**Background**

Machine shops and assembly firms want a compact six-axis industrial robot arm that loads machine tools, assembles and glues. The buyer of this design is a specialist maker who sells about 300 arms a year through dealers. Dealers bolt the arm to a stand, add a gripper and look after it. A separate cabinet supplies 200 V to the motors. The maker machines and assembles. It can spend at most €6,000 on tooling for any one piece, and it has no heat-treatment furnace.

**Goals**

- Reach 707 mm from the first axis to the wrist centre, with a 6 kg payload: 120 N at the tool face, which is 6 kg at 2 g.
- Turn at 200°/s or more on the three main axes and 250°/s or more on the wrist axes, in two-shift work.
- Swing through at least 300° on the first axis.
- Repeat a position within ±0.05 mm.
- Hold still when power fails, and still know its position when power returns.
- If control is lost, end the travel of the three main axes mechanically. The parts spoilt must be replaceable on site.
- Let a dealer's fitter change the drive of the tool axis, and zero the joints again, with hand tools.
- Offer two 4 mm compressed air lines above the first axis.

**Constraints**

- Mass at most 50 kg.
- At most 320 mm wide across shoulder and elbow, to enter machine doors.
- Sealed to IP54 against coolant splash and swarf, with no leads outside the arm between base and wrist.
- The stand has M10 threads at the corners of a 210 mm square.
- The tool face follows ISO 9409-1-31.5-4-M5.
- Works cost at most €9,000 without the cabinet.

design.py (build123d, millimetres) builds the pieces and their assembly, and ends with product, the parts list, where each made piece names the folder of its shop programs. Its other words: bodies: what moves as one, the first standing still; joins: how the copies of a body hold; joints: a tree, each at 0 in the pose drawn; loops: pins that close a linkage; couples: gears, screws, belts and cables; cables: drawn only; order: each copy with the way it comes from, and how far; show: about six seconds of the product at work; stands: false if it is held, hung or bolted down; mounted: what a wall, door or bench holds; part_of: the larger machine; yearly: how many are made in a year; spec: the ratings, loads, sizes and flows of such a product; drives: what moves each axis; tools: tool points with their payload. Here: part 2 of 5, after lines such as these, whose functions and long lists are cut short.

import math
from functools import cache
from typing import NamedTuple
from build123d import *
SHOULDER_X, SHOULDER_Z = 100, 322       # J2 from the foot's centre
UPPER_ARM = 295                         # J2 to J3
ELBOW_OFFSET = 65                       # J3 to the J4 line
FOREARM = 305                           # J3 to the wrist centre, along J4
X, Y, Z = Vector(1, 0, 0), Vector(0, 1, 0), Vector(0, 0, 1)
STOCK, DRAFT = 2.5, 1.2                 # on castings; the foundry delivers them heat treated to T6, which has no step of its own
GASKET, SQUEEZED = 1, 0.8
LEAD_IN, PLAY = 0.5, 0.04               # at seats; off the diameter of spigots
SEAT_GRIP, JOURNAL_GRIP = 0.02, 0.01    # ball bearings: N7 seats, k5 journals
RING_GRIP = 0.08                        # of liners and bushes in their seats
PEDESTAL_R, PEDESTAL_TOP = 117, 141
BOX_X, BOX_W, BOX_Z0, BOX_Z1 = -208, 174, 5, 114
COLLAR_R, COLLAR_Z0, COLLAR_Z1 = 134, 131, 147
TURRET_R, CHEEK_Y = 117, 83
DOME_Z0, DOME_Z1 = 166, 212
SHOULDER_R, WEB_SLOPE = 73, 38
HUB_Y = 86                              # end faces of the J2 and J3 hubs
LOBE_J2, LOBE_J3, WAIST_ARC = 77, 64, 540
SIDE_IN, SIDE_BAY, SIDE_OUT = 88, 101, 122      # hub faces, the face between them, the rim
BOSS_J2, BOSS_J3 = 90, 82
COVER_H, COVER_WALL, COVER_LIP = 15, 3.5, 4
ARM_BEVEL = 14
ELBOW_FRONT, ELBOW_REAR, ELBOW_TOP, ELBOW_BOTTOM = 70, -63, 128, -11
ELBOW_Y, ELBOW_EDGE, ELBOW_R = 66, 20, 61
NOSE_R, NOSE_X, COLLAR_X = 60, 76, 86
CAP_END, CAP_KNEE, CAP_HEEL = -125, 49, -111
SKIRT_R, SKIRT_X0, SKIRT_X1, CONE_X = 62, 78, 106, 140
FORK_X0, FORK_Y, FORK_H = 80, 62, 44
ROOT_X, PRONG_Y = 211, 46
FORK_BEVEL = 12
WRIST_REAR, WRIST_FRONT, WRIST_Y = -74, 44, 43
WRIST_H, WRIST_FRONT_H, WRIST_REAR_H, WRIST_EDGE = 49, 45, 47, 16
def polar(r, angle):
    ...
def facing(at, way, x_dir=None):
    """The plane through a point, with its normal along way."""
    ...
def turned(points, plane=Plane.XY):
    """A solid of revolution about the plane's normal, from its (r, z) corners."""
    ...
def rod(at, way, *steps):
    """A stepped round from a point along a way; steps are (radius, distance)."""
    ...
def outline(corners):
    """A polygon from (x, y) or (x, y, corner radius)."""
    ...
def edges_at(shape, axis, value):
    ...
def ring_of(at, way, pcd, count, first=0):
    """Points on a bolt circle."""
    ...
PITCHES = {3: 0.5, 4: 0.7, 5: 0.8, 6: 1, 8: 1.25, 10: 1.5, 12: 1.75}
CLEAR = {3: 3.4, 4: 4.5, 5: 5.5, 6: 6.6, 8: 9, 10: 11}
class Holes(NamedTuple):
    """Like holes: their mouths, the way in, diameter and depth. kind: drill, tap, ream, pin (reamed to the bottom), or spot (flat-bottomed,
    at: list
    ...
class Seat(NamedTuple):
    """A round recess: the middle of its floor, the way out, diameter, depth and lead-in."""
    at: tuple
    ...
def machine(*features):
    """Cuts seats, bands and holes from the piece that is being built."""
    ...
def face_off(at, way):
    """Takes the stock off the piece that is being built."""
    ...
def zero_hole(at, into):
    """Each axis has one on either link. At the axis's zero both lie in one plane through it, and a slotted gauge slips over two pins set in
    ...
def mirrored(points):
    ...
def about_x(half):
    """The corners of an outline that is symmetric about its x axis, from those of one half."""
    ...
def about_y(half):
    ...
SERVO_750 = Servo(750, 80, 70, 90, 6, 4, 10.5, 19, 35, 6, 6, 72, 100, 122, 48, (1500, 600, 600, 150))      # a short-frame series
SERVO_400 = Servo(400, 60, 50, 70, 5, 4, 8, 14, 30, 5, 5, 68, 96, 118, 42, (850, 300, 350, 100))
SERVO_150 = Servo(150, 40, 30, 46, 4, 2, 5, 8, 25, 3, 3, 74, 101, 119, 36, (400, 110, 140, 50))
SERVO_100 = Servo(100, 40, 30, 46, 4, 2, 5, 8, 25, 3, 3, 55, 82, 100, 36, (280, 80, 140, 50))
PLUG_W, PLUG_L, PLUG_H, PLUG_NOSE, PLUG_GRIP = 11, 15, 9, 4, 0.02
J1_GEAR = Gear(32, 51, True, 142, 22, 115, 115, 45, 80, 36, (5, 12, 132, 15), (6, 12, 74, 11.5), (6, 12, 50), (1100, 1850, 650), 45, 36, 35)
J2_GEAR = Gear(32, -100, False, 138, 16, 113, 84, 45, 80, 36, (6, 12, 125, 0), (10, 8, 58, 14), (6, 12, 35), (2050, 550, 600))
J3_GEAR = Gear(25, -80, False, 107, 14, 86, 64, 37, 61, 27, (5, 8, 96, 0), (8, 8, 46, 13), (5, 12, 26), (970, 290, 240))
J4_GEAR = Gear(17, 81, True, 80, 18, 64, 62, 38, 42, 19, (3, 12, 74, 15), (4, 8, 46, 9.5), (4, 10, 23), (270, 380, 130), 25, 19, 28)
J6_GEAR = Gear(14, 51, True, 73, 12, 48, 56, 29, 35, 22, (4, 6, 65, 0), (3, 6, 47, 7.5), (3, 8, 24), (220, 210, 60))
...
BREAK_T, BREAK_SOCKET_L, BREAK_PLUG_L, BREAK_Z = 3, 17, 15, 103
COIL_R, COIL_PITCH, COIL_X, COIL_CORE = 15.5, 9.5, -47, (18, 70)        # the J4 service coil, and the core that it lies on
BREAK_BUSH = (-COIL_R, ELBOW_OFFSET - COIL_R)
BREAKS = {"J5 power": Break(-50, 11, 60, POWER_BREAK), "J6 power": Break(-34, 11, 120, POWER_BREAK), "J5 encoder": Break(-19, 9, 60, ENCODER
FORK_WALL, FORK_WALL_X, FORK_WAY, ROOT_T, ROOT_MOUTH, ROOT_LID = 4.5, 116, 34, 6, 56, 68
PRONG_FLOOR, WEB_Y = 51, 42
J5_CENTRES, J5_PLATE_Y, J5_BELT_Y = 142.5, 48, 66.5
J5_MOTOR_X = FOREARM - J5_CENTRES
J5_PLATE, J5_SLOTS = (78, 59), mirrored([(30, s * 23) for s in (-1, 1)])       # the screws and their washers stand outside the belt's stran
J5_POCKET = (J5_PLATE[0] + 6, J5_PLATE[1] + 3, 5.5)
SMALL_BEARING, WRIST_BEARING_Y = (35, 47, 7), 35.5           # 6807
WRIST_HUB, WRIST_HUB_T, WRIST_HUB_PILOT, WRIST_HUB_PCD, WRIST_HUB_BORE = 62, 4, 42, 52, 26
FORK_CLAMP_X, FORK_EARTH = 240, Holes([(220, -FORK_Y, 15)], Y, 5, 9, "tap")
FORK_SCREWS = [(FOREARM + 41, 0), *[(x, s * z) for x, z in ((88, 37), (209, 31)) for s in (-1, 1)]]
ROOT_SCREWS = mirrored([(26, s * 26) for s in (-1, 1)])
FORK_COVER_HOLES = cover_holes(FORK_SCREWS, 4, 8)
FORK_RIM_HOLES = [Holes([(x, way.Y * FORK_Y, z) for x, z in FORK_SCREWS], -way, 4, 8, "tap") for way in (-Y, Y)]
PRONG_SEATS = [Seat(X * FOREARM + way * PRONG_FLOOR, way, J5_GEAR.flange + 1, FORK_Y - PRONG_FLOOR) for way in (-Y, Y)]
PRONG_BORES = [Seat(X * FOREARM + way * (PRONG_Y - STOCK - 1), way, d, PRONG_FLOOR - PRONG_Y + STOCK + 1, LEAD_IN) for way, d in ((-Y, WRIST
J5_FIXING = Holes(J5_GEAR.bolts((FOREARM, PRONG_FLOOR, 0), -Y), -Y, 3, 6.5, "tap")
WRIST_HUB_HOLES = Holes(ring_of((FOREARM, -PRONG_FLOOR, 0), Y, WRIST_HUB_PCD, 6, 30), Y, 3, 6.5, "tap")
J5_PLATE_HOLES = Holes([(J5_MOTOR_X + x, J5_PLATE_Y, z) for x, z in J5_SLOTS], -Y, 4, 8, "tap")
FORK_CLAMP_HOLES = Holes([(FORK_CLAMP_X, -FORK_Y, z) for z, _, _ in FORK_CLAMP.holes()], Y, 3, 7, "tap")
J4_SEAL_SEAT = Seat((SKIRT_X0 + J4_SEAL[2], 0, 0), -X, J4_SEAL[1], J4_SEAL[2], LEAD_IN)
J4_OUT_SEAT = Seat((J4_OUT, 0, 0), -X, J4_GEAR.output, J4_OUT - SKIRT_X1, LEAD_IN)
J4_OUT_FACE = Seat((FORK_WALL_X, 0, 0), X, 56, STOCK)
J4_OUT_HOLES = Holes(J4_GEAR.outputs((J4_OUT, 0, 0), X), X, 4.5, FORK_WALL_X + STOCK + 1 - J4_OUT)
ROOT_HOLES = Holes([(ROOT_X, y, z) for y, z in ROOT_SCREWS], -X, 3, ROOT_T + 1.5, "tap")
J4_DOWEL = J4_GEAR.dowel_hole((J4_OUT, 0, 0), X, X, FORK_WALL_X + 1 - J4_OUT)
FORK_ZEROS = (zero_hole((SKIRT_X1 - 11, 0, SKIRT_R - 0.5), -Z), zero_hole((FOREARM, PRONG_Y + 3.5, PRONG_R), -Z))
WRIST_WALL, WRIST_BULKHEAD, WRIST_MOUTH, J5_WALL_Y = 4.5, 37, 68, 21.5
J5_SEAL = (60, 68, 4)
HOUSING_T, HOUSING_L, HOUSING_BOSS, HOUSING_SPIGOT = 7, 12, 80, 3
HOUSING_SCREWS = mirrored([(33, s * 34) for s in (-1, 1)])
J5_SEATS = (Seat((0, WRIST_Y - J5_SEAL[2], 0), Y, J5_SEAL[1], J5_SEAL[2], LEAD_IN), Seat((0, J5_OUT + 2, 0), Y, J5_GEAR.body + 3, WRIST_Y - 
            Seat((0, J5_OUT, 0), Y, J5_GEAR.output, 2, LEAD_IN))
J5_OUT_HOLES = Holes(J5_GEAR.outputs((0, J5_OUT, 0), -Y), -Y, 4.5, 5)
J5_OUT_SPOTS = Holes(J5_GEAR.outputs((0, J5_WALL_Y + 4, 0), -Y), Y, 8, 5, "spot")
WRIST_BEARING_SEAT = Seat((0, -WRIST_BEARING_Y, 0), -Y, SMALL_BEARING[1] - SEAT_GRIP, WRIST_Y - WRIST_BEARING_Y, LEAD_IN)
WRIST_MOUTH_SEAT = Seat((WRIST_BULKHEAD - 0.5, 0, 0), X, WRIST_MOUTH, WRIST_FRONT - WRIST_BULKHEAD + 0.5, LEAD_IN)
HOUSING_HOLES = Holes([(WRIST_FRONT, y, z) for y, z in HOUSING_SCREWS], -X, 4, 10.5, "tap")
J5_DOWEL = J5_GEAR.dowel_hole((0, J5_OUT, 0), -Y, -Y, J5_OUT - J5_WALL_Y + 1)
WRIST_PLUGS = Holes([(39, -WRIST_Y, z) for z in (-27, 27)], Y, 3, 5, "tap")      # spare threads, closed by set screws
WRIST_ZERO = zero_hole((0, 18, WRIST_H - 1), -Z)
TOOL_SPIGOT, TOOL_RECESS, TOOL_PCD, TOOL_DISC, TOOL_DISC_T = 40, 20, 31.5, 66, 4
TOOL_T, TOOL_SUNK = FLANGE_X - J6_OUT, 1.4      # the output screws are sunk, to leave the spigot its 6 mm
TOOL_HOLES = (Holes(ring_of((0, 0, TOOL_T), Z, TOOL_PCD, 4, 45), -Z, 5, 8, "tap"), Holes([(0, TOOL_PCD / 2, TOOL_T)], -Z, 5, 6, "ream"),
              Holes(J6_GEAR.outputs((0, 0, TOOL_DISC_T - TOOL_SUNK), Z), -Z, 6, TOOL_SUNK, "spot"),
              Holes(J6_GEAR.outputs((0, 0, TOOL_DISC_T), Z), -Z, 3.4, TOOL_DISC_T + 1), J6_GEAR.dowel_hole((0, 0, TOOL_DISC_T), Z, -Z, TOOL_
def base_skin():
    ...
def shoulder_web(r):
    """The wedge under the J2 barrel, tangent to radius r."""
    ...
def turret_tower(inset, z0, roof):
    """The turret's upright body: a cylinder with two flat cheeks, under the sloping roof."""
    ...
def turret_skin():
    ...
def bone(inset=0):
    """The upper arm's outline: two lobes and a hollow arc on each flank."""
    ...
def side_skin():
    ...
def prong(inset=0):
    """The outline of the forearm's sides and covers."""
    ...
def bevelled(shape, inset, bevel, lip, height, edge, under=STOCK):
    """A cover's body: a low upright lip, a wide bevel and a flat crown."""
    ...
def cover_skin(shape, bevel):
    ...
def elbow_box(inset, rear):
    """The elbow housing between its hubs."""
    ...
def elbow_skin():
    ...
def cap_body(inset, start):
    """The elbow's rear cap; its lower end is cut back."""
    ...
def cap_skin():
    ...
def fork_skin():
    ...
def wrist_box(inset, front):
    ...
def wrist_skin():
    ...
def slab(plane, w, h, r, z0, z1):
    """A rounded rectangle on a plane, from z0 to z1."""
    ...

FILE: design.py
def spun(corners, plane=Plane.XY):
    """A solid of revolution from (r, z) or (r, z, corner radius)."""
    with BuildPart() as solid:
        revolve(Plane(plane.origin, x_dir=plane.x_dir, z_dir=-plane.y_dir) * outline(corners), Axis(plane.origin, plane.z_dir))
    return solid.part


def eased(core, axis, *levels, r=3):
    """A core with its edges at these levels rounded, for fillets in the casting."""
    with BuildPart() as solid:
        add(core)
        fillet([edge for level in levels for edge in edges_at(solid.part, axis, level)], r)
    return solid.part


def stop_boss():
    """The J1 stop pin's socket. It widens into the base's wall; its round head feeds it in the mould, and is milled away."""
    with BuildPart() as boss:
        for z, wall, angle in ((J1_PIN_Z - J1_STOP.depth - 6, 4.5, 8), (J1_PIN_Z, 11, 13)):
            r = J1_PIN[0] / 2 + wall
            with BuildSketch(Plane.XY.offset(z)):
                add(outline(about_x([(J1_PIN_R - r, r - 4, r - 6), (*polar(PEDESTAL_R - 8.5, angle), 10), polar(PEDESTAL_R - 5, angle + 8), polar(PEDESTAL_R + 5, angle + 8)])))
        loft(ruled=True)
        add(rod(J1_STOP.at[0], Z, (J1_LEAN_ROOM[0] / 2, 0), (J1_LEAN_ROOM[0] / 2, DECK_Z + STOCK - J1_PIN_Z)))
    return boss.part


@cache
def base_room():
    top, inner = PEDESTAL_TOP + STOCK + 1, BOX_X + 10
    with BuildPart() as room:
        add(spun([(0, -STOCK - 1), (BASE_MOUTH_R, -STOCK - 1), (BASE_MOUTH_R, BASE_FLOOR), (PEDESTAL_R - PEDESTAL_WALL, BASE_FLOOR, 4), (PEDESTAL_R - PEDESTAL_WALL - 1.8, DECK_Z - 24), (DECK_R - 1.8, DECK_Z - 14), (DECK_R - 1.8, top), (0, top)]))
        with BuildPart() as box:
            half = [(BOX_W / 2 + 1 - BOX_WALL, BASE_FLOOR), (BOX_W / 2 - 1 - BOX_WALL, BOX_Z1 - BOX_WALL)]
            extrude(Plane.YZ.offset(inner) * outline(about_y(half)), -inner - 66)
            fillet(box.edges().filter_by(lambda e: e.center().X < -70), 3)
        add(slab(facing((0, 0, PANEL_Z), X), WINDOW_W, WINDOW_H, 8, BOX_X - STOCK - 3, inner + 5))
        for p in DECK_HOLES.at + DECK_DOWEL.at:
            add(spun([(0, -30), (10, -18, 4), (10, STOCK), (0, STOCK)], facing(p, Z)), mode=Mode.SUBTRACT)
        add(stop_boss(), mode=Mode.SUBTRACT)
    return room.part


def hub_room(centre, r, gear, y, mouth):
    """The inside of a J2 or J3 barrel, with its two mouths and the cored reducer seat."""
    wall, out = y - ADAPTER_T - HUB_WALL, HUB_Y + STOCK + 1
    return spun([(0, -out), (IDLE_MOUTH / 2, -out), (IDLE_MOUTH / 2, -IDLE_WALL_Y), (r, -IDLE_WALL_Y, 3), (r, wall, 3), (mouth, wall), (mouth, wall + HUB_WALL + STOCK),
                 (gear.flange / 2 - STOCK, wall + HUB_WALL + STOCK, 3), (gear.flange / 2 - STOCK, out), (0, out)], facing(centre, Y))


def turret_lug(wall, ceiling):
    """It meets the J1 stop pin. Wide fillets run it into the wall; over the pin it is a haunch, which tapers up to the floor."""
    thick, inner, low, haunch = J1_LUG
    with BuildPart() as lug:
        extrude(Plane.XY.offset(low) * outline(about_x([(-inner, thick / 2, 3), (1.5 - wall, thick / 2, 13), (2.5 - wall, 26), (-wall - 2, 26)])), ceiling + 1 - low)
        half = [(thick / 2, haunch - 6), (thick / 2, haunch, 5), (15, haunch, 3), (15, haunch + 7, 3), (thick / 2, ceiling - 10), (thick / 2, ceiling + 1)]
        extrude(Plane.YZ.offset(-inner - 1) * outline(about_y(half)), inner - 1 - wall)
    return lug.part


def web_room(y0, y1, front):
    """The hollow of the wedge under the J2 barrel, between two planes of y, up to a plane of x."""
    with BuildPart() as room:
        extrude(Plane.XZ.offset(-y1) * shoulder_web(SHOULDER_R - TURRET_WALL - 0.5), y1 - y0)
        face_off((0, 0, TURRET_FLOOR + 5), -Z)
        face_off((front, 0, 0), X)
        fillet(room.edges().filter_by(Plane.XZ).filter_by(lambda e: abs(abs((e % 0).Z) - math.sin(math.radians(WEB_SLOPE))) < 0.01), 3)
    return room.part


@cache
def turret_room():
    z0, r, roof, rim = COLLAR_Z0 - STOCK - 1, TURRET_R - TURRET_WALL, TURRET_WALL + 0.5, 9
    ceiling = TURRET_FLOOR - TURRET_FLOOR_T
    with BuildPart() as room:
        add(eased(turret_tower(TURRET_WALL, TURRET_FLOOR, roof), Z, TURRET_FLOOR, r=4))
        add(web_room(TURRET_WALL - CHEEK_Y, CHEEK_Y - TURRET_WALL, SHOULDER_X + 6))
        add(rod(J2, Y, (SHOULDER_R + 2, J2_Y - ADAPTER_T - HUB_WALL), (SHOULDER_R + 2, HUB_Y)), mode=Mode.SUBTRACT)
        add(rod(J2, -Y, (IDLE_FLANGE / 2 + 5, IDLE_WALL_Y), (IDLE_FLANGE / 2 + 5, HUB_Y)), mode=Mode.SUBTRACT)
        add(hub_room(J2, SHOULDER_R + 0.5 - TURRET_WALL, J2_GEAR, J2_Y, 55))
        add(web_room(2 - IDLE_WALL_Y, J2_Y - ADAPTER_T - HUB_WALL - 2, SHOULDER_X + SHOULDER_R))
        add(slab(HATCH, HATCH_L + 2 * HATCH_RIM + 12, HATCH_W + 2 * HATCH_RIM + 12, 15, HATCH_DEEP - rim, 30) - hub_room(J2, 52, J2_GEAR, J2_Y, 55).split(Plane.XZ.offset(-45), Keep.BOTTOM), mode=Mode.SUBTRACT)
        add(slab(HATCH, HATCH_L, HATCH_W, 10, -rim - 3, 16))
        add(spun([(0, TURRET_FLOOR - 1), (74, TURRET_FLOOR - 1), (56, TURRET_BOSS + STOCK, 12), (0, TURRET_BOSS + STOCK)]), mode=Mode.SUBTRACT)
        add(spun([(0, z0), (r + 7.5, z0), (r + 7.5, COLLAR_Z0 + 5), (r + 4, COLLAR_Z0 + 6), (r + 4, COLLAR_Z1 - 4), (r, COLLAR_Z1 + 1, 5), (r, DOME_Z0 + 1, 6),
                  (CHEEK_Y + 15, DOME_Z1 - 21, 50), (CHEEK_Y - 8, ceiling, 6), (J1_WAY / 2, ceiling), (J1_WAY / 2, TURRET_BOSS + 6), (0, TURRET_BOSS + 6)]))
        add(eased(turret_tower(TURRET_WALL, DOME_Z0 - 2, roof).split(Plane.XY.offset(ceiling), Keep.BOTTOM), Z, ceiling, r=4))
        add(turret_lug(r, ceiling), mode=Mode.SUBTRACT)
        with BuildSketch(Plane.XY.offset(ceiling - 5)):     # from under the lid, these show the lug's flanks and the stop pin
            with PolarLocations(J1_PIN_R - 2, 2, 180 - FLOOR_WINDOW_ANGLE, 2 * FLOOR_WINDOW_ANGLE, endpoint=True):
                SlotOverall(*FLOOR_WINDOW, rotation=90)
        extrude(amount=TURRET_FLOOR_T + 10)
        with BuildSketch(ON_BLOCK, mode=Mode.PRIVATE) as rib:      # behind the J2 stop block
            SlotCenterPoint(BLOCK_SCREWS[0], BLOCK_SCREWS[1], 21)
        extrude(rib.sketch, -J2_STOP.depth - 8, taper=3, mode=Mode.SUBTRACT)
    return room.part


def elbow_mouth(inset):
    """The seam between the elbow and its cap."""
    half, bottom, top = ELBOW_Y - inset, ELBOW_BOTTOM + inset, ELBOW_TOP - inset
    return outline([(-half, bottom, 5), (half, bottom, 5), (half, top, ELBOW_EDGE - inset), (-half, top, ELBOW_EDGE - inset)])


@cache
def elbow_room():
    rear, out = ELBOW_REAR - STOCK - 1, COLLAR_X + STOCK + 1
    bosses = [rod(p, X, (5.8, -STOCK - 2), (5.6, 12), (3, 16)) for p in CAP_HOLES.at]
    bosses += [rod(p, X, (6.8, -STOCK - 2), (6.6, 12), (3, 16)) for p in BREAK_HOLES.at + ELBOW_EARTH.at]
    with BuildPart() as room:
        add(elbow_box(ELBOW_WALL, rear) - bosses)
        face_off((BULKHEAD_X, 0, 0), X)
        add(rod((0, 0, 0), Y, (ELBOW_R - 4, J3_Y - ADAPTER_T - HUB_WALL), (ELBOW_R - 4, HUB_Y)), mode=Mode.SUBTRACT)
        add(hub_room((0, 0, 0), ELBOW_R - 5, J3_GEAR, J3_Y, 42) - bosses)
        bore, seat = J4_GEAR.body / 2 - STOCK, J4_GEAR.flange / 2 - 2
        add(rod(J4, X, (bore, BULKHEAD_X - 3), (bore, ELBOW_FRONT + STOCK), (seat, ELBOW_FRONT + STOCK), (seat, out)))
        for p in J4_POST_HOLES.at:
            add(rod(p, X, (6, -STOCK), (6.5, 10), (8, 26)), mode=Mode.SUBTRACT)
        with BuildSketch(facing(CLIP_HOLE.at[0], X), mode=Mode.PRIVATE) as rib:
            SlotCenterPoint((-6, 0), (0, 0), 13)
        extrude(rib.sketch, 26, taper=-2, mode=Mode.SUBTRACT)
    return room.part


def bay(y0, y1, x1):
    """The room inside the forearm's rim, between two planes of y."""
    with BuildPart() as room:
        extrude(Plane.XZ.offset(-y1) * prong(FORK_WALL), y1 - y0)
        face_off((FORK_WALL_X + STOCK, 0, 0), -X)
        face_off((x1, 0, 0), X)
    return room.part


@cache
def fork_room():
    out, floor, wall = FORK_Y + STOCK + 1, PRONG_FLOOR + STOCK, FORK_WALL_X + STOCK
    with BuildPart() as room:
        add(eased(bay(-out, -floor, 2 * FOREARM), Y, -floor, r=2.5))
        add(eased(bay(-floor - 3, WEB_Y, ROOT_X - ROOT_T), Y, WEB_Y))
        add(slab(facing((J5_MOTOR_X, 0, 4), Y), 47, 55, 4, WEB_Y - 1, floor + 1))
        add(eased(bay(floor, out, 2 * FOREARM), Y, floor, r=2.5))
        add(rod((0, 0, 0), X, (J4_SEAL[1] / 2 - STOCK, SKIRT_X0 - STOCK - 1), (J4_SEAL[1] / 2 - STOCK, SKIRT_X1 - 3), (J4_SEAL[1] / 2 - 6, SKIRT_X1), (FORK_WAY / 2, SKIRT_X1), (FORK_WAY / 2, wall + 2)))
        add(rod((0, 0, 0), X, (ROOT_MOUTH / 2, ROOT_X - ROOT_T - 1), (ROOT_MOUTH / 2, ROOT_X + STOCK + 1)))
        for way, bore in zip((-Y, Y), PRONG_BORES):
            add(rod((FOREARM, 0, 0), way, (bore.d / 2 - STOCK, PRONG_Y - STOCK - 1), (bore.d / 2 - STOCK, floor + 1)))
            for x, z in FORK_SCREWS:
                add(rod((x, 0, z), way, (5.5, PRONG_Y + 3), (5.5, out + 1)), mode=Mode.SUBTRACT)
        add(slab(facing((FORK_CLAMP_X, 0, 0), -Y), 9, FORK_CLAMP.span + 10, 4, floor - 1, FORK_Y + STOCK - 0.5), mode=Mode.SUBTRACT)
        add(rod(FORK_EARTH.at[0], -Y, (6.5, floor - 1 - FORK_Y), (6, STOCK - 0.5)), mode=Mode.SUBTRACT)
    return room.part


@cache
def wrist_room():
    with BuildPart() as room:
        add(eased(wrist_box(WRIST_WALL, WRIST_FRONT).split(Plane.YZ.offset(WRIST_BULKHEAD), Keep.BOTTOM), X, WRIST_BULKHEAD, r=2.5))
        add(rod((0, 0, 0), Y, (J5_SEAL[1] / 2 + 1, J5_WALL_Y), (J5_SEAL[1] / 2 + 2, WRIST_Y)), mode=Mode.SUBTRACT)
        add(rod((0, 0, 0), -Y, (SMALL_BEARING[1] / 2 + 5, WRIST_BEARING_Y - 3), (SMALL_BEARING[1] / 2 + 7, WRIST_Y)), mode=Mode.SUBTRACT)
        add(rod((0, 0, 0), -Y, (SMALL_BEARING[1] / 2 - 2, WRIST_BEARING_Y - 5), (SMALL_BEARING[1] / 2 - 2, WRIST_Y + 1)))
        add(rod((0, 0, 0), X, (WRIST_MOUTH / 2 - STOCK, WRIST_BULKHEAD - 0.5), (WRIST_MOUTH / 2 - STOCK, WRIST_FRONT + STOCK + 1)))
        add(rod(WRIST_ZERO.at[0], -Z, (6, 1), (4, 9)), mode=Mode.SUBTRACT)
    return room.part


# ================================================================ open castings, as they leave the sand
def belt_way():
    """The slot under the J1 deck, in plan."""
    with BuildSketch() as slot:
        with Locations((-J1_CENTRES / 2 - 10, 0)):
            SlotCenterToCenter(J1_CENTRES - 20, BELT_WAY)
    return slot.sketch


@cache
def deck_casting():
    z0, z1, top, bore = DECK_Z - STOCK, DECK_Z + DECK_T + 1.5, J1_SEAT + STOCK, J1_GEAR.body / 2 - 2
    with BuildPart() as deck:
        add(spun([(bore - 1, z0), (DECK_R + STOCK, z0), (DECK_R + STOCK - 0.4, z1), (TOWER_R + 1, z1, 4), (TOWER_R, top), (bore, top)]))
        with BuildSketch(facing((DECK_NOTCH_X, 0, z0), Z)):
            RectangleRounded(*DECK_NOTCH)
        extrude(amount=z1 - z0, taper=-2, mode=Mode.SUBTRACT)
    return deck.part


def open_side(floor, *solid):
    """The hollow of an arm side, round its screw bosses and what else stays solid."""
    with BuildSketch(Plane.XY.offset(floor)) as plan:
        add(bone(ARM_RIM + 0.6))
        with Locations(*ARM_SCREWS):
            Circle(7.6, mode=Mode.SUBTRACT)
        for shape in solid:
            add(shape, mode=Mode.SUBTRACT)
        add([offset(offset(face, -3.5), 3.5) for face in plan.sketch_local.faces() if face.area > 100], mode=Mode.REPLACE)
    with BuildPart() as room:
        extrude(plan.sketch, SIDE_OUT + STOCK + 1 - floor, dir=Z, taper=-1.8)
        fillet(edges_at(room.part, Z, floor), 2.5)
    return room.part


@cache
def drive_side_casting():
    lobes = [Pos(0, y) * disc(2 * r - 4) for y, r in zip(HUBS, (LOBE_J2, LOBE_J3))] + [Pos(J3_STOP.at[:2]) * disc(2 * J3_PIN[0] + 2)]
    with BuildPart() as side:
        add(side_skin())
        add(open_side(DRIVE_FLOOR, *lobes, Pos(0, UPPER_ARM / 2) * oblong(7, UPPER_ARM, 1)), mode=Mode.SUBTRACT)     # with a spine rib
        for y, gear in zip(HUBS, (J2_GEAR, J3_GEAR)):
            add(spun([(0, SIDE_IN - 4), (gear.flange / 2 - 1, SIDE_IN - 4), (gear.flange / 2 - 2, ARM_FLOOR - 0.5, 3), (0, ARM_FLOOR - 0.5)], facing((0, y, 0), Z)), mode=Mode.SUBTRACT)
    return side.part


@cache
def idle_side_casting():
    with BuildPart() as side:
        add(side_skin())
        add(open_side(ARM_FLOOR), mode=Mode.SUBTRACT)
        for y in HUBS:
            add(rod((0, y, 0), Z, (RETAINER[0] / 2 - 1.5, SIDE_IN - 4), (RETAINER[0] / 2 - 2.2, ARM_FLOOR + 1)), mode=Mode.SUBTRACT)
        with BuildSketch(Plane.XY.offset(ARM_FLOOR - 1)):       # pads for the harness clamps and the earth lug
            with Locations(*[(0, y) for y in ARM_CLAMP_Y]):
                SlotCenterToCenter(ARM_CLAMP.span, 12)
            with Locations(ARM_EARTH.at[0][:2]):
                Circle(7)
        extrude(amount=ARM_CLAMP_Z + STOCK - ARM_FLOOR + 1, taper=3)
    return side.part


@cache
def cover_casting(shape, bevel, screws, boss):
    with BuildPart() as room:
        add(bevelled(shape, COVER_WALL + 1, bevel - 3, COVER_LIP - 1.5, COVER_H - COVER_WALL, 3, STOCK + 1))
        for x, y in screws:
            add(rod((x, y, 0), Z, (boss, -STOCK - 2), (boss + 0.8, COVER_H)), mode=Mode.SUBTRACT)
    with BuildPart() as cover:
        add(cover_skin(shape, bevel))
        add(room.part, mode=Mode.SUBTRACT)
    return cover.part


def arm_cover_casting():
    return cover_casting(bone, ARM_BEVEL, tuple(ARM_SCREWS), 7.5)


def fork_cover_casting():
    return cover_casting(prong, FORK_BEVEL, tuple(FORK_SCREWS), 6.5)


@cache
def cap_casting():
    with BuildPart() as room:
        add(cap_body(CAP_WALL, ELBOW_REAR + STOCK + 1))
        with BuildSketch(Plane.YZ.offset(CAP_END)):     # the screws' bosses run into the wall
            for y, z in CAP_SCREWS:
                SlotCenterPoint((y, z + 6) if z > ELBOW_OFFSET else (y + math.copysign(6, y), z), (y, z), 15.6)
        extrude(amount=ELBOW_REAR - CAP_END + 5, taper=DRAFT, mode=Mode.SUBTRACT)
    with BuildPart() as cap:
        add(cap_skin())
        add(room.part, mode=Mode.SUBTRACT)
    return cap.part


# ================================================================ the castings, machined
def make_base():
    with BuildPart() as base:
        add(base_skin())
        add(base_room(), mode=Mode.SUBTRACT)
        face_off((0, 0, 0), -Z)
        face_off((0, 0, PEDESTAL_TOP), Z)
        face_off((BOX_X, 0, 0), -X)
        machine(BASE_LID_SEAT, DECK_SEAT, J1_SEAL_BAND, FOOT_HOLES, FOOT_SPOTS, FOOT_DOWELS, BASE_LID_HOLES, BASE_CLAMP_HOLES, BASE_CLAMP_SPOTS, DECK_HOLES, DECK_DOWEL, PANEL_HOLES)
        add(slab(facing(J1_LEAN_AT, Z), *J1_LEAN_ROOM, 0, PEDESTAL_TOP - J1_PIN_Z), mode=Mode.SUBTRACT)
        machine(J1_STOP, J1_STOP_VENT, BASE_ZERO)
    return base.part

def make_deck():
    with BuildPart() as deck:
        add(deck_casting())
        face_off((0, 0, DECK_Z), -Z)
        face_off((0, 0, J1_SEAT), Z)
        add(turned([(DECK_R - DECK_PLAY / 2, DECK_Z - 1), (DECK_R + 9, DECK_Z - 1), (DECK_R + 9, J1_SEAT), (DECK_R - DECK_PLAY / 2, J1_SEAT)]), mode=Mode.SUBTRACT)
        extrude(Plane.XY.offset(DECK_Z) * belt_way(), BELT_WAY_TOP - DECK_Z, mode=Mode.SUBTRACT)
        machine(J1_PILOT, DECK_RELIEF, J1_FIXING, J1_PLATE_HOLES, DECK_CLEAR, DECK_SPOTS, DECK_PIN, EARTH)
    return deck.part


HATCH_POCKET = (HATCH_L + 2 * HATCH_RIM + 3, HATCH_W + 2 * HATCH_RIM + 3, 14)


def make_turret():
    with BuildPart() as turret:
        add(turret_skin())
        add(turret_room(), mode=Mode.SUBTRACT)
        face_off((0, 0, COLLAR_Z0), -Z)
        for way in (Y, -Y):
            add(rod(J2, way, (SHOULDER_R + 2, HUB_Y), (SHOULDER_R + 2, HUB_Y + 5)), mode=Mode.SUBTRACT)
        add(slab(HATCH, *HATCH_POCKET, 0, 25), mode=Mode.SUBTRACT)
        extrude(ON_BLOCK * block_bed(BLOCK_SEAT), 3, dir=Y, mode=Mode.SUBTRACT)
        machine(J1_SEAL_SEAT, J1_OUT_SEAT, J1_OUT_FACE, J1_OUT_HOLES, J1_DOWEL, *J2_DRIVE_END, *J2_IDLE_END, HATCH_HOLES, AIR_OUTLETS, GUIDE_SPOTS, GUIDE_HOLES)
        machine(J2_STOP, TURRET_EARTH, TURRET_PLUG, *TURRET_ZEROS)
    return turret.part


def make_drive_side():
    with BuildPart() as side:
        add(drive_side_casting())
        face_off((0, 0, SIDE_OUT), Z)
        face_off((0, 0, SIDE_IN), -Z)
        for flank in (-1, 1):
            extrude(Plane.XY.offset(SIDE_BAY) * stop_notch(flank), SIDE_BAY - SIDE_IN, dir=-Z, mode=Mode.SUBTRACT)
        machine(*DRIVE_POCKETS, *RING_SEATS, *DRIVE_HOLES, *DRIVE_DOWELS, ARM_RIM_HOLES, J3_STOP, J3_STOP_VENT, SIDE_PLUG, *SIDE_ZEROS)
    return side.part


@cache
def idle_pockets():
    """They lie between each bearing's boss and the rim, with a rib to each screw boss and one along the arm."""
    with BuildSketch() as plan:
        for y, r in zip(HUBS, (BOSS_J2, BOSS_J3)):
            with Locations((0, y)):
                Circle(r - 3)
                Circle(IDLE_BOSS_R, mode=Mode.SUBTRACT)
        add(bone(ARM_RIM + 3.5), mode=Mode.INTERSECT)
        Rectangle(3 * LOBE_J2, IDLE_RIBS[0], mode=Mode.SUBTRACT)
        Rectangle(IDLE_RIBS[0], 2 * LOBE_J2, align=(Align.CENTER, Align.MAX), mode=Mode.SUBTRACT)
        Rectangle(IDLE_RIBS[1], UPPER_ARM, align=(Align.CENTER, Align.MIN), mode=Mode.SUBTRACT)
        with Locations((0, UPPER_ARM - LOBE_J3 / 2)):       # the J3 lobe has room for them on the arm's side only
            Rectangle(3 * LOBE_J3, 2 * LOBE_J3, align=(Align.CENTER, Align.MIN), mode=Mode.SUBTRACT)
        add([offset(offset(face, -IDLE_POCKET_R), IDLE_POCKET_R) for face in plan.faces()], mode=Mode.REPLACE)
    return plan.sketch


def make_idle_side():
    with BuildPart() as side:
        add(idle_side_casting())
        face_off((0, 0, SIDE_OUT), Z)
        face_off((0, 0, SIDE_IN), -Z)
        for y in ARM_CLAMP_Y:
            add(slab(facing((0, y, ARM_CLAMP_Z), Z), ARM_CLAMP.span + 16, 16, 7, 0, STOCK + 1), mode=Mode.SUBTRACT)
        extrude(Plane.XY.offset(IDLE_POCKET_Z) * idle_pockets(), SIDE_OUT - IDLE_POCKET_Z, dir=Z, mode=Mode.SUBTRACT)
        machine(*IDLE_RELIEFS, *IDLE_FLOORS, *IDLE_MOUTHS, *IDLE_SEATS, *RETAINER_HOLES, ARM_CLAMP_HOLES, ARM_EARTH_SPOT, ARM_EARTH, ARM_RIM_HOLES)
    return side.part


def make_arm_cover():
    with BuildPart() as cover:
        add(arm_cover_casting())
        face_off((0, 0, 0), -Z)
        machine(*ARM_COVER_HOLES)
    return cover.part


def make_elbow():
    with BuildPart() as elbow:
        add(elbow_skin())
        add(elbow_room(), mode=Mode.SUBTRACT)
        for at, way in (((ELBOW_REAR, 0, 0), -X), ((COLLAR_X, 0, 0), X), ((0, HUB_Y, 0), Y), ((0, -HUB_Y, 0), -Y)):
            face_off(at, way)
        machine(*J3_DRIVE_END, *J3_IDLE_END, *J4_SEATS, J4_SEAL_BAND, J4_FIXING, J4_POST_SPOTS, J4_POST_HOLES, CAP_HOLES, LIFT_HOLE)
        for inner, outer in BUFFER_CUTS:
            with BuildSketch(facing((inner + outer) / 2, Y, outer - inner)):
                SlotCenterToCenter((outer - inner).length, SEAT_CUTTER)
            extrude(amount=HUB_Y - inner.Y, mode=Mode.SUBTRACT)
        machine(*BUFFER_HOLES, CLIP_HOLE, BREAK_HOLES, ELBOW_EARTH, *ELBOW_ZEROS)
    return elbow.part


def make_elbow_cap():
    with BuildPart() as cap:
        add(cap_casting())
        face_off((ELBOW_REAR - SQUEEZED, 0, 0), X)
        machine(CAP_SPOTS, CAP_CLEAR)
    return cap.part


GAP_CORNER = 11


def make_fork():
    with BuildPart() as fork:
        add(fork_skin())
        add(fork_room(), mode=Mode.SUBTRACT)
        for at, way in (((SKIRT_X0, 0, 0), -X), ((0, FORK_Y, 0), Y), ((0, -FORK_Y, 0), -Y)):
            face_off(at, way)
        add(slab(facing((ROOT_X + 100, 0, 0), Z), 200, 2 * PRONG_Y, GAP_CORNER, -60, 60), mode=Mode.SUBTRACT)
        add(slab(facing((J5_MOTOR_X, J5_PLATE_Y, 0), Y), *J5_POCKET, 0, 10), mode=Mode.SUBTRACT)
        machine(J4_SEAL_SEAT, J4_OUT_SEAT, J4_OUT_FACE, J4_OUT_HOLES, *PRONG_SEATS, *PRONG_BORES, J5_FIXING, WRIST_HUB_HOLES, J5_PLATE_HOLES, FORK_CLAMP_HOLES, *FORK_RIM_HOLES, ROOT_HOLES)
        machine(J4_DOWEL, FORK_EARTH, *FORK_ZEROS)
    return fork.part


def make_fork_cover():
    with BuildPart() as cover:
        add(fork_cover_casting())
        face_off((0, 0, 0), -Z)
        machine(*FORK_COVER_HOLES)
    return cover.part


def make_wrist():
    with BuildPart() as wrist:
        add(wrist_skin())
        add(wrist_room(), mode=Mode.SUBTRACT)
        face_off((WRIST_FRONT, 0, 0), X)
        machine(*J5_SEATS, J5_OUT_SPOTS, J5_OUT_HOLES, J5_DOWEL, WRIST_BEARING_SEAT, WRIST_MOUTH_SEAT, HOUSING_HOLES, WRIST_PLUGS, WRIST_ZERO)
    return wrist.part


# ================================================================ turned and milled pieces
# A profile is (outside, inside): two lists of (r, z), each from the lowest z to the highest.
def lathed(profile):
    outside, inside = profile
    return turned([*outside, *inside[::-1]])


def shaft_ends(r, z0, z1, c=LEAD_IN):
    return [(r - c, z0), (r, z0 + c), (r, z1 - c), (r - c, z1)]


def bore_ends(r, z0, z1, c=LEAD_IN):
    return [(r + c, z0), (r, z0 + c), (r, z1 - c), (r + c, z1)]


J2_O_RING, J3_O_RING, J6_O_RING, WRIST_O_RING = (100, 2), (80, 2), (52, 1.5), (72, 1.5)
GROOVES = {2: (2.5, 1.55), 1.5: (2, 1.15)}      # width and depth, by cord


def ring_groove(ring, plane):
    (wide, deep), r = GROOVES[ring[1]], sum(ring) / 2
    return turned([(r - wide / 2, -deep), (r + wide / 2, -deep), (r + wide / 2, 1), (r - wide / 2, 1)], plane)


def motor_ring(servo):
    """The O-ring round a motor's pilot, which closes the reducer's grease room."""
    return servo.pilot + 4, 1.5


def adapter_profile(gear, servo):
    """Its spigot centres it in the reducer."""
    spigot, top = (gear.cam + 1.4 - PLAY) / 2, ADAPTER_T + 1.5
    return [*shaft_ends(gear.flange / 2 - 0.25, 0, ADAPTER_T), (spigot, ADAPTER_T), *shaft_ends(spigot, 0, top, 0.3)[2:]], bore_ends(servo.pilot / 2, 0, top)


def adapter_holes(gear, servo):
    return (Holes(gear.bolts((0, 0, ADAPTER_T), Z), -Z, CLEAR[gear.fixing[0]], ADAPTER_T + 0.5), Holes(servo.bolts(ADAPTER_T), -Z, servo.screw, ADAPTER_T + 2 * PITCHES[servo.screw], "tap"))


def adapter(gear, servo, ring):
    """Carries the motor behind a reducer."""
    with BuildPart() as plate:
        add(lathed(adapter_profile(gear, servo)))
        add(ring_groove(ring, Plane.XY.offset(ADAPTER_T)), mode=Mode.SUBTRACT)
        add(ring_groove(motor_ring(servo), facing((0, 0, 0), -Z)), mode=Mode.SUBTRACT)
        machine(*adapter_holes(gear, servo))
    return plate.part


def make_j2_adapter():
    return adapter(J2_GEAR, SERVO_750, J2_O_RING)


def make_j3_adapter():
    return adapter(J3_GEAR, SERVO_400, J3_O_RING)


IDLE_Z = HUB_Y - IDLE_FLANGE_T
CIRCLIP = (57, 2, 2.15)                         # DIN 471, 60 mm: groove diameter, thickness, groove width
IDLE_SHOULDER, IDLE_GROOVE = BEARING_Z - IDLE_Z, BEARING_TOP - IDLE_Z
IDLE_L = IDLE_GROOVE + CIRCLIP[2] + 4.5
IDLE_JOURNAL = (BIG_BEARING[0] + JOURNAL_GRIP) / 2
IDLE_SPIGOT = (IDLE_PILOT - PLAY) / 2
IDLE_PROFILE = ([*shaft_ends(IDLE_SPIGOT, -IDLE_PILOT_L, 0)[:2], (IDLE_SPIGOT, 0), *shaft_ends(IDLE_FLANGE / 2, 0, IDLE_FLANGE_T), (33, IDLE_FLANGE_T), (33, IDLE_SHOULDER),
                 (IDLE_JOURNAL, IDLE_SHOULDER), *shaft_ends(IDLE_JOURNAL, 0, IDLE_L)[2:]],
                [(IDLE_BORE / 2 + 7 + IDLE_PILOT_L, -IDLE_PILOT_L), (IDLE_BORE / 2, 7), *bore_ends(IDLE_BORE / 2, 0, IDLE_L)[2:]])
IDLE_HOLES = Holes(ring_of((0, 0, IDLE_FLANGE_T), Z, IDLE_PCD, 6), -Z, 5.5, IDLE_FLANGE_T + 0.5)


def make_idle_hub():
    with BuildPart() as hub:
        add(lathed(IDLE_PROFILE))
        add(turned([(CIRCLIP[0] / 2, IDLE_GROOVE), (32, IDLE_GROOVE), (32, IDLE_GROOVE + CIRCLIP[2]), (CIRCLIP[0] / 2, IDLE_GROOVE + CIRCLIP[2])]), mode=Mode.SUBTRACT)
        machine(IDLE_HOLES)
    return hub.part


WRIST_HUB_L, WRIST_JOURNAL = PRONG_FLOOR - WRIST_BEARING_Y, (SMALL_BEARING[0] + JOURNAL_GRIP) / 2
WRIST_FLOAT = 0.4       # the J5 reducer alone locates the wrist along its axis
WRIST_SHOULDER = WRIST_HUB_L - SMALL_BEARING[2] - WRIST_FLOAT
WRIST_HUB_PROFILE = ([*shaft_ends(WRIST_HUB / 2, -WRIST_HUB_T, 0), ((WRIST_HUB_PILOT - PLAY) / 2, 0), *shaft_ends((WRIST_HUB_PILOT - PLAY) / 2, 0, PRONG_FLOOR - PRONG_Y)[2:], (19, PRONG_FLOOR - PRONG_Y),
                      (19, WRIST_SHOULDER), (WRIST_JOURNAL, WRIST_SHOULDER), *shaft_ends(WRIST_JOURNAL, 0, WRIST_HUB_L)[2:]],
                     bore_ends(WRIST_HUB_BORE / 2, -WRIST_HUB_T, WRIST_HUB_L))
WRIST_HUB_CLEAR = Holes(ring_of((0, 0, -WRIST_HUB_T), Z, WRIST_HUB_PCD, 6, 30), Z, 3.4, WRIST_HUB_T + 0.5)


def make_wrist_hub():
    with BuildPart() as hub:
        add(lathed(WRIST_HUB_PROFILE))
        machine(WRIST_HUB_CLEAR)
    return hub.part


LINER_T = 1.5


def liner_profile(bore, length, flange):
    """A flanged bush that keeps the leads off a hub's edges."""
    r = (bore + RING_GRIP) / 2
    return [*shaft_ends(r, -length, 0, 0.3)[:2], (r, 0), *shaft_ends(flange / 2, 0, LINER_T, 0.3)], bore_ends(bore / 2 - LINER_T, -length, LINER_T, 0.9)


HUB_LINER, WRIST_LINER = liner_profile(IDLE_BORE, IDLE_L - 5, IDLE_BORE + 4), liner_profile(WRIST_HUB_BORE, WRIST_HUB_L + WRIST_HUB_T + 0.5, WRIST_HUB_BORE + 6)


def make_liner(profile):
    with BuildPart() as bush:
        add(lathed(profile))
    return bush.part


class Sleeve(NamedTuple):
    """A metal tube, centred in a reducer's output by its pilot; it turns with it and keeps the harness off the fast input shaft."""
    d: float
    bore: float
    pilot: float
    length: float
    flange: float
    pcd: float

    def profile(self):
        pilot = (self.pilot - PLAY) / 2
        return ([(self.d / 2 - 0.2, -self.length), (self.d / 2, 0.2 - self.length), (self.d / 2, -8.5), (pilot, -8), (pilot, 0), *shaft_ends(self.flange / 2, 0, SLEEVE_T)],
                bore_ends(self.bore / 2, -self.length, SLEEVE_T))

    def holes(self, z):
        return ring_of((0, 0, z), Z, self.pcd, 2)


SLEEVE_T, J1_SLEEVE, J4_SLEEVE = 3, Sleeve(35, 32, J1_GEAR.bore, 80, 57, 48), Sleeve(18, 16, J4_GEAR.bore, 69, 32, 26)


def sleeve_holes(size):
    return Holes(size.holes(SLEEVE_T), -Z, 3.4, SLEEVE_T + 0.5)


def sleeve(size):
    with BuildPart() as tube:
        add(lathed(size.profile()))
        machine(sleeve_holes(size))
    return tube.part


def make_j1_sleeve():
    return sleeve(J1_SLEEVE)


def make_j4_sleeve():
    return sleeve(J4_SLEEVE)


J1_PIN_PROFILE = [((J1_PIN[0] - 1) / 2, 0), ((J1_PIN[0] + J1_PIN_GRIP) / 2, 2), *shaft_ends((J1_PIN[0] + J1_PIN_GRIP) / 2, 0, J1_PIN[1])[2:]]
J1_PIN_THREAD = Holes([(0, 0, J1_PIN[1])], -Z, 6, 8, "tap")       # a jack screw draws the pin by it
CORE_PROFILE = [*shaft_ends(COIL_CORE[0] / 2, 0, 0)[:2], *shaft_ends(COIL_CORE[0] / 2, 0, COIL_CORE[1], 3)[2:]]
CORE_THREAD = Holes([(0, 0, 0)], Z, 4, 14, "tap")


def make_pin(profile, thread):
    """The J1 stop pin, or the core of the J4 coil."""
    with BuildPart() as pin:
        add(rod((0, 0, 0), Z, *profile))
        machine(thread)
    return pin.part


def make_j2_stop_block():
    with BuildPart() as block:
        extrude(block_plan(), BLOCK_T, dir=Z)
        machine(BLOCK_SPOTS, BLOCK_CLEAR)
    return block.part


TOOL_PROFILE = ([*shaft_ends((J6_GEAR.bore - PLAY / 2) / 2, -2, 0)[:2], ((J6_GEAR.bore - PLAY / 2) / 2, 0), *shaft_ends(TOOL_DISC / 2, 0, TOOL_DISC_T), (TOOL_SPIGOT / 2 - 0.01, TOOL_DISC_T), *shaft_ends(TOOL_SPIGOT / 2 - 0.01, 0, TOOL_T)[2:]],
                [(0, -2), (0, TOOL_T - 6), (TOOL_RECESS / 2, TOOL_T - 6), *bore_ends(TOOL_RECESS / 2, 0, TOOL_T)[2:]])


def make_tool_flange():
    with BuildPart() as flange:
        add(lathed(TOOL_PROFILE))
        machine(*TOOL_HOLES)
    return flange.part


HOUSING_PLAN = (2 * WRIST_Y, 2 * WRIST_FRONT_H - 1, WRIST_EDGE)
J6_SEATS = (Seat((0, 0, HOUSING_L - HAT_PILOT[14] - 0.3), Z, J6_GEAR.body, HAT_PILOT[14] + 0.3, LEAD_IN), Seat((0, 0, HOUSING_L - HAT_PILOT[14]), -Z, SERVO_100.pilot, HOUSING_L - HAT_PILOT[14] + HOUSING_SPIGOT, LEAD_IN))
J6_FIXING = Holes(J6_GEAR.bolts((0, 0, HOUSING_L), Z), -Z, 4, 9.1, "tap")
J6_MOTOR_HOLES = Holes([(-p.Y, p.X, p.Z) for p in SERVO_100.bolts(-HOUSING_SPIGOT)], Z, 4, 8.1, "tap")
HOUSING_CLEAR = Holes([(x, y, HOUSING_T) for x, y in HOUSING_SCREWS], -Z, 4.5, HOUSING_T + 0.5)
HOUSING_ZERO = zero_hole((0, HOUSING_PLAN[1] / 2, HOUSING_T / 2), -Y)       # its mate is the tool face's pin hole


def make_j6_housing():
    with BuildPart() as housing:
        with BuildSketch():
            RectangleRounded(*HOUSING_PLAN)
        extrude(amount=HOUSING_T)
        add(rod((0, 0, 0), Z, (HOUSING_BOSS / 2, HOUSING_T), *shaft_ends(HOUSING_BOSS / 2, 0, HOUSING_L)[2:]))
        add(rod((0, 0, 0), -Z, ((WRIST_MOUTH - PLAY) / 2, 0), *shaft_ends((WRIST_MOUTH - PLAY) / 2, 0, HOUSING_SPIGOT)[2:]))
        add(ring_groove(J6_O_RING, Plane.XY.offset(HOUSING_L)), mode=Mode.SUBTRACT)
        add(ring_groove(WRIST_O_RING, facing((0, 0, 0), -Z)), mode=Mode.SUBTRACT)
        machine(*J6_SEATS, J6_FIXING, J6_MOTOR_HOLES, HOUSING_CLEAR, HOUSING_ZERO)
    return housing.part


# ================================================================ pieces cut from sheet: a flat, and its thickness
def flat(rim, holes, screw, window=None):
    """An outline with screw holes, and a window if it is a gasket or a ring."""
    with BuildSketch() as face:
        add(rim)
        if window:
            add(window, mode=Mode.SUBTRACT)
            with BuildSketch(mode=Mode.PRIVATE) as ears:
                with Locations(*holes):
                    Circle(1.35 * screw)
                add(rim, mode=Mode.INTERSECT)
            add(ears.sketch)
        with Locations(*holes):
            Circle(CLEAR[screw] / 2, mode=Mode.SUBTRACT)
    return face.sketch


def disc(d):
    with BuildSketch() as face:
        Circle(d / 2)
    return face.sketch


def oblong(w, h, r):
    with BuildSketch() as face:
        RectangleRounded(w, h, r)
    return face.sketch


def cut_out(face, t, *holes):
    with BuildPart() as plate:
        extrude(face, t, dir=Z)
        machine(*holes)
    return plate.part


BASE_LID_SCREWS = [polar(98.5, 60 * k) for k in range(6)]
HATCH_LID = (HATCH_L + 2 * HATCH_RIM, HATCH_W + 2 * HATCH_RIM, 12.5)


def base_lid_flat(window=None):
    return flat(disc(2 * BASE_LID_R), BASE_LID_SCREWS, 4, window)


def hatch_flat(window=None):
    return flat(oblong(*HATCH_LID), HATCH_SCREWS, 4, window)


def root_flat(window=None):
    return flat(oblong(ROOT_LID, ROOT_LID, 6), ROOT_SCREWS, 3, window)


def panel_flat():
    with BuildSketch() as face:
        add(flat(oblong(PANEL_W, PANEL_H, 4), PANEL_SCREWS, 4))
        with Locations((0, HAN_Z)):
            RectangleRounded(*HAN_CUTOUT, 2, mode=Mode.SUBTRACT)
        with Locations(*AIR_INLETS):
            Circle(5.25, mode=Mode.SUBTRACT)
    return face.sketch


CLINCH = {4: (5.4, 7.9), 5: (6.4, 8.7)}        # shank and body of the press-in nuts
HAN_BOLTS = mirrored([(HAN_SCREWS[0] / 2, s * HAN_SCREWS[1] / 2) for s in (-1, 1)])
HAN_NUT_HOLES = Holes([(x, y + HAN_Z, PANEL_T) for x, y in HAN_BOLTS], -Z, CLINCH[4][0], PANEL_T + 0.5)
STANDOFF_HOLES = Holes([(x + BOARD_AT[0], y + BOARD_AT[1], PANEL_T) for x, y in BOARD_HOLES], -Z, 4.2, PANEL_T + 0.5)
STUD_HOLE = Holes([(*PANEL_EARTH, PANEL_T)], -Z, 5, PANEL_T + 0.5)

def motor_plate(servo, rim, slots, screw, angle=0):
    """The motor's plate slides in its slots to tension the belt."""
    with BuildSketch() as face:
        add(rim)
        Circle(servo.pilot / 2 + 0.2, mode=Mode.SUBTRACT)
        with Locations(*slots):
            SlotCenterToCenter(4, CLEAR[screw], rotation=angle, mode=Mode.SUBTRACT)
    return face.sketch


def plate_taps(servo, t, turn=0):
    return Holes([p.rotate(Axis.Z, turn) for p in servo.bolts(t)], -Z, servo.screw, t + 2 * PITCHES[servo.screw], "tap")


def j1_plate_flat():
    half = [(42, 16), (40, 33), (30, 43, 3), (30, 63, 5), (-22, 63, 5), (-22, 43, 3), (-30, 43, 3), (-40, 33), (-42, 16)]
    return motor_plate(SERVO_750, outline(about_x(half)), J1_PLATE_SLOTS, 6)


J4_SLOTS = [(y - J4_MOTOR_AT[0], z - ELBOW_OFFSET - J4_MOTOR_AT[1]) for y, z in J4_POSTS]


def j4_plate_flat():
    return motor_plate(SERVO_150, outline([(21, 21.5, 4), (-47.5, 21.5, 5), (-47.5, 8, 5), (-21, -3, 5), (-21, -21, 4), (-4, -23, 4), (3, -39.5, 5), (17.5, -39.5, 5), (17.5, -28, 3), (21, -21, 3)]), J4_SLOTS, 4, J4_SLIDE)


def j5_plate_flat():
    x, y = J5_PLATE[0] / 2, J5_PLATE[1] / 2
    quarter = [(24, 9, 5), (x, 18, 4), (x, y, 4), (23, y, 4), (16, 22.5, 5)]
    return motor_plate(SERVO_100, outline(about_x(about_y(quarter))), J5_SLOTS, 4)


def retainer_flat():
    return flat(disc(RETAINER[1]), [polar(RETAINER_PCD / 2, 45 + 90 * k) for k in range(4)], 4, disc(RETAINER[0]))


GASKETS = {     # all
    "Base gasket": lambda: base_lid_flat(disc(2 * BASE_MOUTH_R + 2)),
    "Panel gasket": lambda: flat(oblong(PANEL_W, PANEL_H, 4), PANEL_SCREWS, 4, oblong(WINDOW_W, WINDOW_H, 8)),
    "Turret gasket": lambda: hatch_flat(oblong(HATCH_L, HATCH_W, 10)),
    "Arm gasket": lambda: flat(bone(0.8), ARM_SCREWS, 5, bone(ARM_RIM - 0.5)),
    "Cap gasket": lambda: flat(elbow_mouth(0.6), CAP_SCREWS, 4, elbow_mouth(CAP_WALL + 0.5)),
    "Root gasket": lambda: root_flat(disc(ROOT_MOUTH)),
    "Fork gasket": lambda: flat(prong(0.3), FORK_SCREWS, 4, prong(FORK_WALL)),
}


def make_gasket(name):
    return cut_out(GASKETS[name](), GASKET)


def make_base_lid():
    return cut_out(base_lid_flat(), LID_T)


def make_turret_lid():
    return cut_out(hatch_flat(), LID_T)


def make_root_lid():
    return cut_out(root_flat(), LID_T)


def make_connector_plate():
    return cut_out(panel_flat(), PANEL_T, STANDOFF_HOLES, HAN_NUT_HOLES, STUD_HOLE)


def make_j1_motor_plate():
    return cut_out(j1_plate_flat(), J1_PLATE_T, plate_taps(SERVO_750, J1_PLATE_T))


def make_j4_motor_plate():
    return cut_out(j4_plate_flat(), SMALL_PLATE_T, plate_taps(SERVO_150, SMALL_PLATE_T, 90))


def make_j5_motor_plate():
    return cut_out(j5_plate_flat(), SMALL_PLATE_T, plate_taps(SERVO_100, SMALL_PLATE_T))


def make_bearing_retainer():
    return cut_out(retainer_flat(), LID_T)


def make_pressure_ring(gear):
    inside, outside = RINGS[gear]
    with BuildSketch() as face:
        Circle(outside / 2)
        Circle(inside / 2, mode=Mode.SUBTRACT)
        with Locations(*gear.outputs((0, 0, 0), Z)):
            Circle(gear.driving[0] / 2 + 0.25, mode=Mode.SUBTRACT)
    return cut_out(face.sketch, RING_T)


BREAK_SEATS = [Holes([(*at, BREAK_T)], -Z, d, BREAK_T + 0.5) for at, d in (*[((size.y, BREAK_Z), size.thread[0] + 0.2) for size in BREAKS.values()], (BREAK_BUSH, J4_SLEEVE.bore))]


def make_break_plate():
    """Under the elbow's cap, it carries the sockets at which the forearm's leads come off, the bush that grips them, and the core of their coil."""
    rim = outline([(-61, 44, 3), (-36, 44, 10), (-26, 36, 8), (-5, 36, 8), (11, 58, 8), (11, 76, 5), (3, 80, 3), (3, 112, 4), (-59, 112, 6), (-61, 96, 4)])
    return cut_out(flat(rim, [*[p[1:] for p in BREAK_HOLES.at], (0, ELBOW_OFFSET)], 4), BREAK_T, *BREAK_SEATS)


def make_cushion(size):
    """Drawn free. It is slit at one side, to go round the leads."""
    with BuildSketch() as face:
        RectangleRounded(size.wide, size.window[1] + 2 * size.wall, 3)
        RectangleRounded(*size.window, 1.5, mode=Mode.SUBTRACT)
        Rectangle(size.wide, 1, align=(Align.MIN, Align.CENTER), mode=Mode.SUBTRACT)
    return cut_out(face.sketch, 2 * size.wall)


def clamp_holes(size):
    return Holes(size.holes(size.t), -Z, CLINCH[size.screw][0] if size.nuts else CLEAR[size.screw], size.t + 0.5)


def clamp_end(size):
    return size.span / 2 + 1.5 * size.screw


def clamp(size):
    """A saddle over the harness, bent at a radius of one thickness."""
    t, x, end = size.t, size.wide / 2, clamp_end(size)
    half = [(x, size.high, t), (x, 0, 2 * t), (end, 0), (end, t), (x + t, t, t), (x + t, size.high + t, 2 * t)]
    with BuildPart() as saddle:
        extrude(Plane.XZ * outline(about_y(half)), size.strip / 2, both=True)
        machine(clamp_holes(size))
    return saddle.part


def make_base_clamp():
    return clamp(BASE_CLAMP)


def make_arm_clamp():
    return clamp(ARM_CLAMP)


def make_fork_clamp():
    return clamp(FORK_CLAMP)


def make_harness_guide():
    return clamp(GUIDE)


def make_encoder_board():
    """Joins the six encoder leads to the connector, and backs their counters with a cell."""
    with BuildPart() as board:
        with BuildSketch():
            Rectangle(BOARD_W, BOARD_H)
            with Locations(*BOARD_HOLES):
                Circle(1.6, mode=Mode.SUBTRACT)
            with Locations(CELL_AT), Locations(*CELL_PEGS):
                Circle(1.32, mode=Mode.SUBTRACT)
        extrude(amount=BOARD_T)
    return board.part


# ================================================================ bought pieces: their outsides, without belt or reducer teeth, balls, windings or contacts
def plug_nose(more=0):
    x, y = 4 + more, 5.5 + more
    return outline([(-x, -y), (x, -y), (x, y - 2), (x - 2, y), (-x, y)])      # the cut corner is its key


def servo_section(servo):
    """The frame, with its corners relieved for the screws."""
    notch = servo.pcd / 2 * math.sqrt(0.5) - 0.85 * servo.screw - 0.8
    with BuildSketch() as face:
        Rectangle(servo.frame, 2 * notch)
        Rectangle(2 * notch, servo.frame)
    return face.sketch


def keyed_shaft(d, key, z0, z1):
    """The key of a shaft, from z0 to z1."""
    with BuildPart() as bar:
        with Locations((0, 0, (z0 + z1) / 2)):
            Box(d / 2 + 0.4 * key, key, abs(z1 - z0), align=(Align.MIN, Align.CENTER, Align.CENTER))
    return bar.part


def rotor_profile(servo, gap=0):
    """Shaft, magnets, brake disc and code disc; with a gap, the room that they turn in."""
    r, brake, code = servo.shaft / 2 + gap / 10, -(servo.stator_l + servo.brake_l) / 2, 9 - servo.length
    drums = ((0.25 * servo.cap, code - 1, code + 1), (0.3 * servo.frame, brake - 2, brake + 2), (0.27 * servo.frame, 5 - servo.stator_l, -servo.flange - 3))
    steps = [p for radius, z0, z1 in drums for p in ((r, z0 - gap), (radius + gap, z0 - gap), (radius + gap, z1 + gap), (r, z1 + gap))]
    return rod((0, 0, 0), Z, *steps[1:], (r, servo.shaft_l - LEAD_IN), (r - LEAD_IN, servo.shaft_l))


def end_thread(servo):
    return Holes([(0, 0, servo.shaft_l)], -Z, servo.end_screw, 2.5 * servo.end_screw, "tap")


def make_stator(servo):
    with BuildPart() as stator:
        with BuildSketch():
            Rectangle(servo.frame, servo.frame)
            Circle(servo.pcd / 2 + servo.screw + 0.5, mode=Mode.INTERSECT)
            with Locations(*servo.bolts()):
                Circle(CLEAR[servo.screw] / 2, mode=Mode.SUBTRACT)
        extrude(amount=-servo.flange)
        extrude(Plane.XY.offset(-servo.stator_l) * servo_section(servo), servo.stator_l - servo.flange, dir=Z)
        add(rod((0, 0, 0), Z, ((servo.pilot - PLAY) / 2, 0), *shaft_ends((servo.pilot - PLAY) / 2, 0, 2.5)[2:]))
        add(rotor_profile(servo, 0.5), mode=Mode.SUBTRACT)
    return stator.part


def make_rotor(servo):
    with BuildPart() as rotor:
        add(rotor_profile(servo))
        add(keyed_shaft(servo.shaft, servo.key, 0.3 * servo.shaft_l, servo.shaft_l - 2))
        machine(end_thread(servo))
    return rotor.part


def make_brake(servo):
    with BuildPart() as brake:
        extrude(Plane.XY.offset(-servo.brake_l) * servo_section(servo), servo.brake_l - servo.stator_l, dir=Z)
        add(rotor_profile(servo, 0.5), mode=Mode.SUBTRACT)
        extrude(servo.sockets()[0] * plug_nose(), -PLUG_NOSE, mode=Mode.SUBTRACT)
    return brake.part


def make_encoder(servo):
    with BuildPart() as encoder:
        add(slab(Plane.XY, servo.cap, servo.cap, servo.cap / 2 - 12, -servo.length, -servo.brake_l))
        extrude(servo_section(servo), servo.length, dir=-Z, mode=Mode.INTERSECT)
        add(rotor_profile(servo, 0.5), mode=Mode.SUBTRACT)
        extrude(servo.sockets()[1] * plug_nose(), -PLUG_NOSE, mode=Mode.SUBTRACT)
    return encoder.part


def make_plug():
    with BuildPart() as plug:
        add(slab(Plane.XY, PLUG_W, PLUG_L, 1.5, 0, PLUG_H))
        extrude(plug_nose(PLUG_GRIP), -PLUG_NOSE)
    return plug.part


def gear_plate(gear):
    """Where the output's end plate begins."""
    return gear.length - gear.driving[3] - 2.5


def gear_race(gear, gap):
    """The output's outside, with the ridge of its crossed roller race."""
    r = gear.output / 2 + gap
    z = gear.flange_t / 2 + 2 if gear.hat else gear_plate(gear) + 3.5
    return [(r, z - 1.5 - gap), (r + 1.5, z), (r, z + 1.5 + gap)]


def hub_r(gear, servo):
    return gear.shaft / 2 if gear.shaft else 0.75 * servo.shaft + 2


def make_gear_housing(gear, servo):
    rim, body, cam, hub, inner = (gear.flange - PLAY) / 2, (gear.body - PLAY) / 2, gear.cam / 2, hub_r(gear, servo) + 0.05, gear.output / 2 + 0.05
    if gear.hat:
        back, cup = -HAT_PILOT[gear.size], gear_plate(gear) - 0.5
        corners = [(hub, back), *shaft_ends(body, back, 0)[:2], (body, 0), *shaft_ends(rim, 0, gear.flange_t), (inner, gear.flange_t), *gear_race(gear, 0.05)[::-1], (inner, 3.7),
                   (cam + 0.6, 3.7), (cam + 0.6, cup), (cam + 0.1, cup), (cam + 0.1, 1), (hub, 1)]
    else:
        front = gear.length - (3 if gear.shaft else 5)
        back = [(cam + 0.7, 1.5), (hub, 1.5), (hub, 0)] if gear.shaft else [(cam + 0.7, 0)]
        corners = [*back, *shaft_ends(rim, 0, gear.flange_t), (body, gear.flange_t), *shaft_ends(body, 0, front)[2:], (inner, front), *gear_race(gear, 0.05)[::-1],
                   (inner, gear_plate(gear) - 0.3), (cam + 0.7, gear_plate(gear) - 0.3)]
    with BuildPart() as housing:
        add(turned(corners))
        machine(Holes(gear.bolts((0, 0, 0), Z), Z, CLEAR[gear.fixing[0]], gear.flange_t))
    return housing.part


def output_threads(gear):
    tube = {J1_GEAR: J1_SLEEVE, J4_GEAR: J4_SLEEVE}.get(gear)
    return [Holes(gear.outputs((0, 0, gear.length), Z), -Z, gear.driving[0], gear.driving[3], "tap"), *([Holes(tube.holes(gear.length), -Z, 3, 6, "tap")] if tube else [])]


def dowel_at(gear):
    """The foot of the dowel in an output's face."""
    return gear.dowel[2], 0, gear.length - gear.dowel[1] / 2


def make_gear_output(gear):
    r, cam, plate = (gear.output - PLAY / 2) / 2, gear.cam / 2, gear_plate(gear)
    back = [(cam + 0.7, plate), (cam + 0.7, 4), (r, 4)] if gear.hat else [(cam + 0.1, plate), (cam + 0.1, 2), (cam + 0.6, 2), (cam + 0.6, plate), (r, plate)]
    with BuildPart() as output:
        add(turned([(gear.bore / 2, plate), *back, *gear_race(gear, -PLAY / 4), *shaft_ends(r, 0, gear.length)[2:], (gear.bore / 2, gear.length)]))
        for holes in output_threads(gear):
            with Locations(*holes.at):
                Cylinder(holes.d / 2, holes.depth, align=(Align.CENTER, Align.CENTER, Align.MAX), mode=Mode.SUBTRACT)
        add(rod(dowel_at(gear), Z, (gear.dowel[0] / 2, -1), (gear.dowel[0] / 2, gear.dowel[1])), mode=Mode.SUBTRACT)
    return output.part


WEB = 3     # between a motor's shaft and the head of its end screw


J1_SHOULDER = J1_SEAT - J1_BELT_Z - J1_GEAR_PULLEY.width / 2
J4_SHOULDER = ELBOW_FRONT - J4_BELT_X - J4_GEAR_PULLEY.width / 2 - J4_GEAR_PULLEY.hub
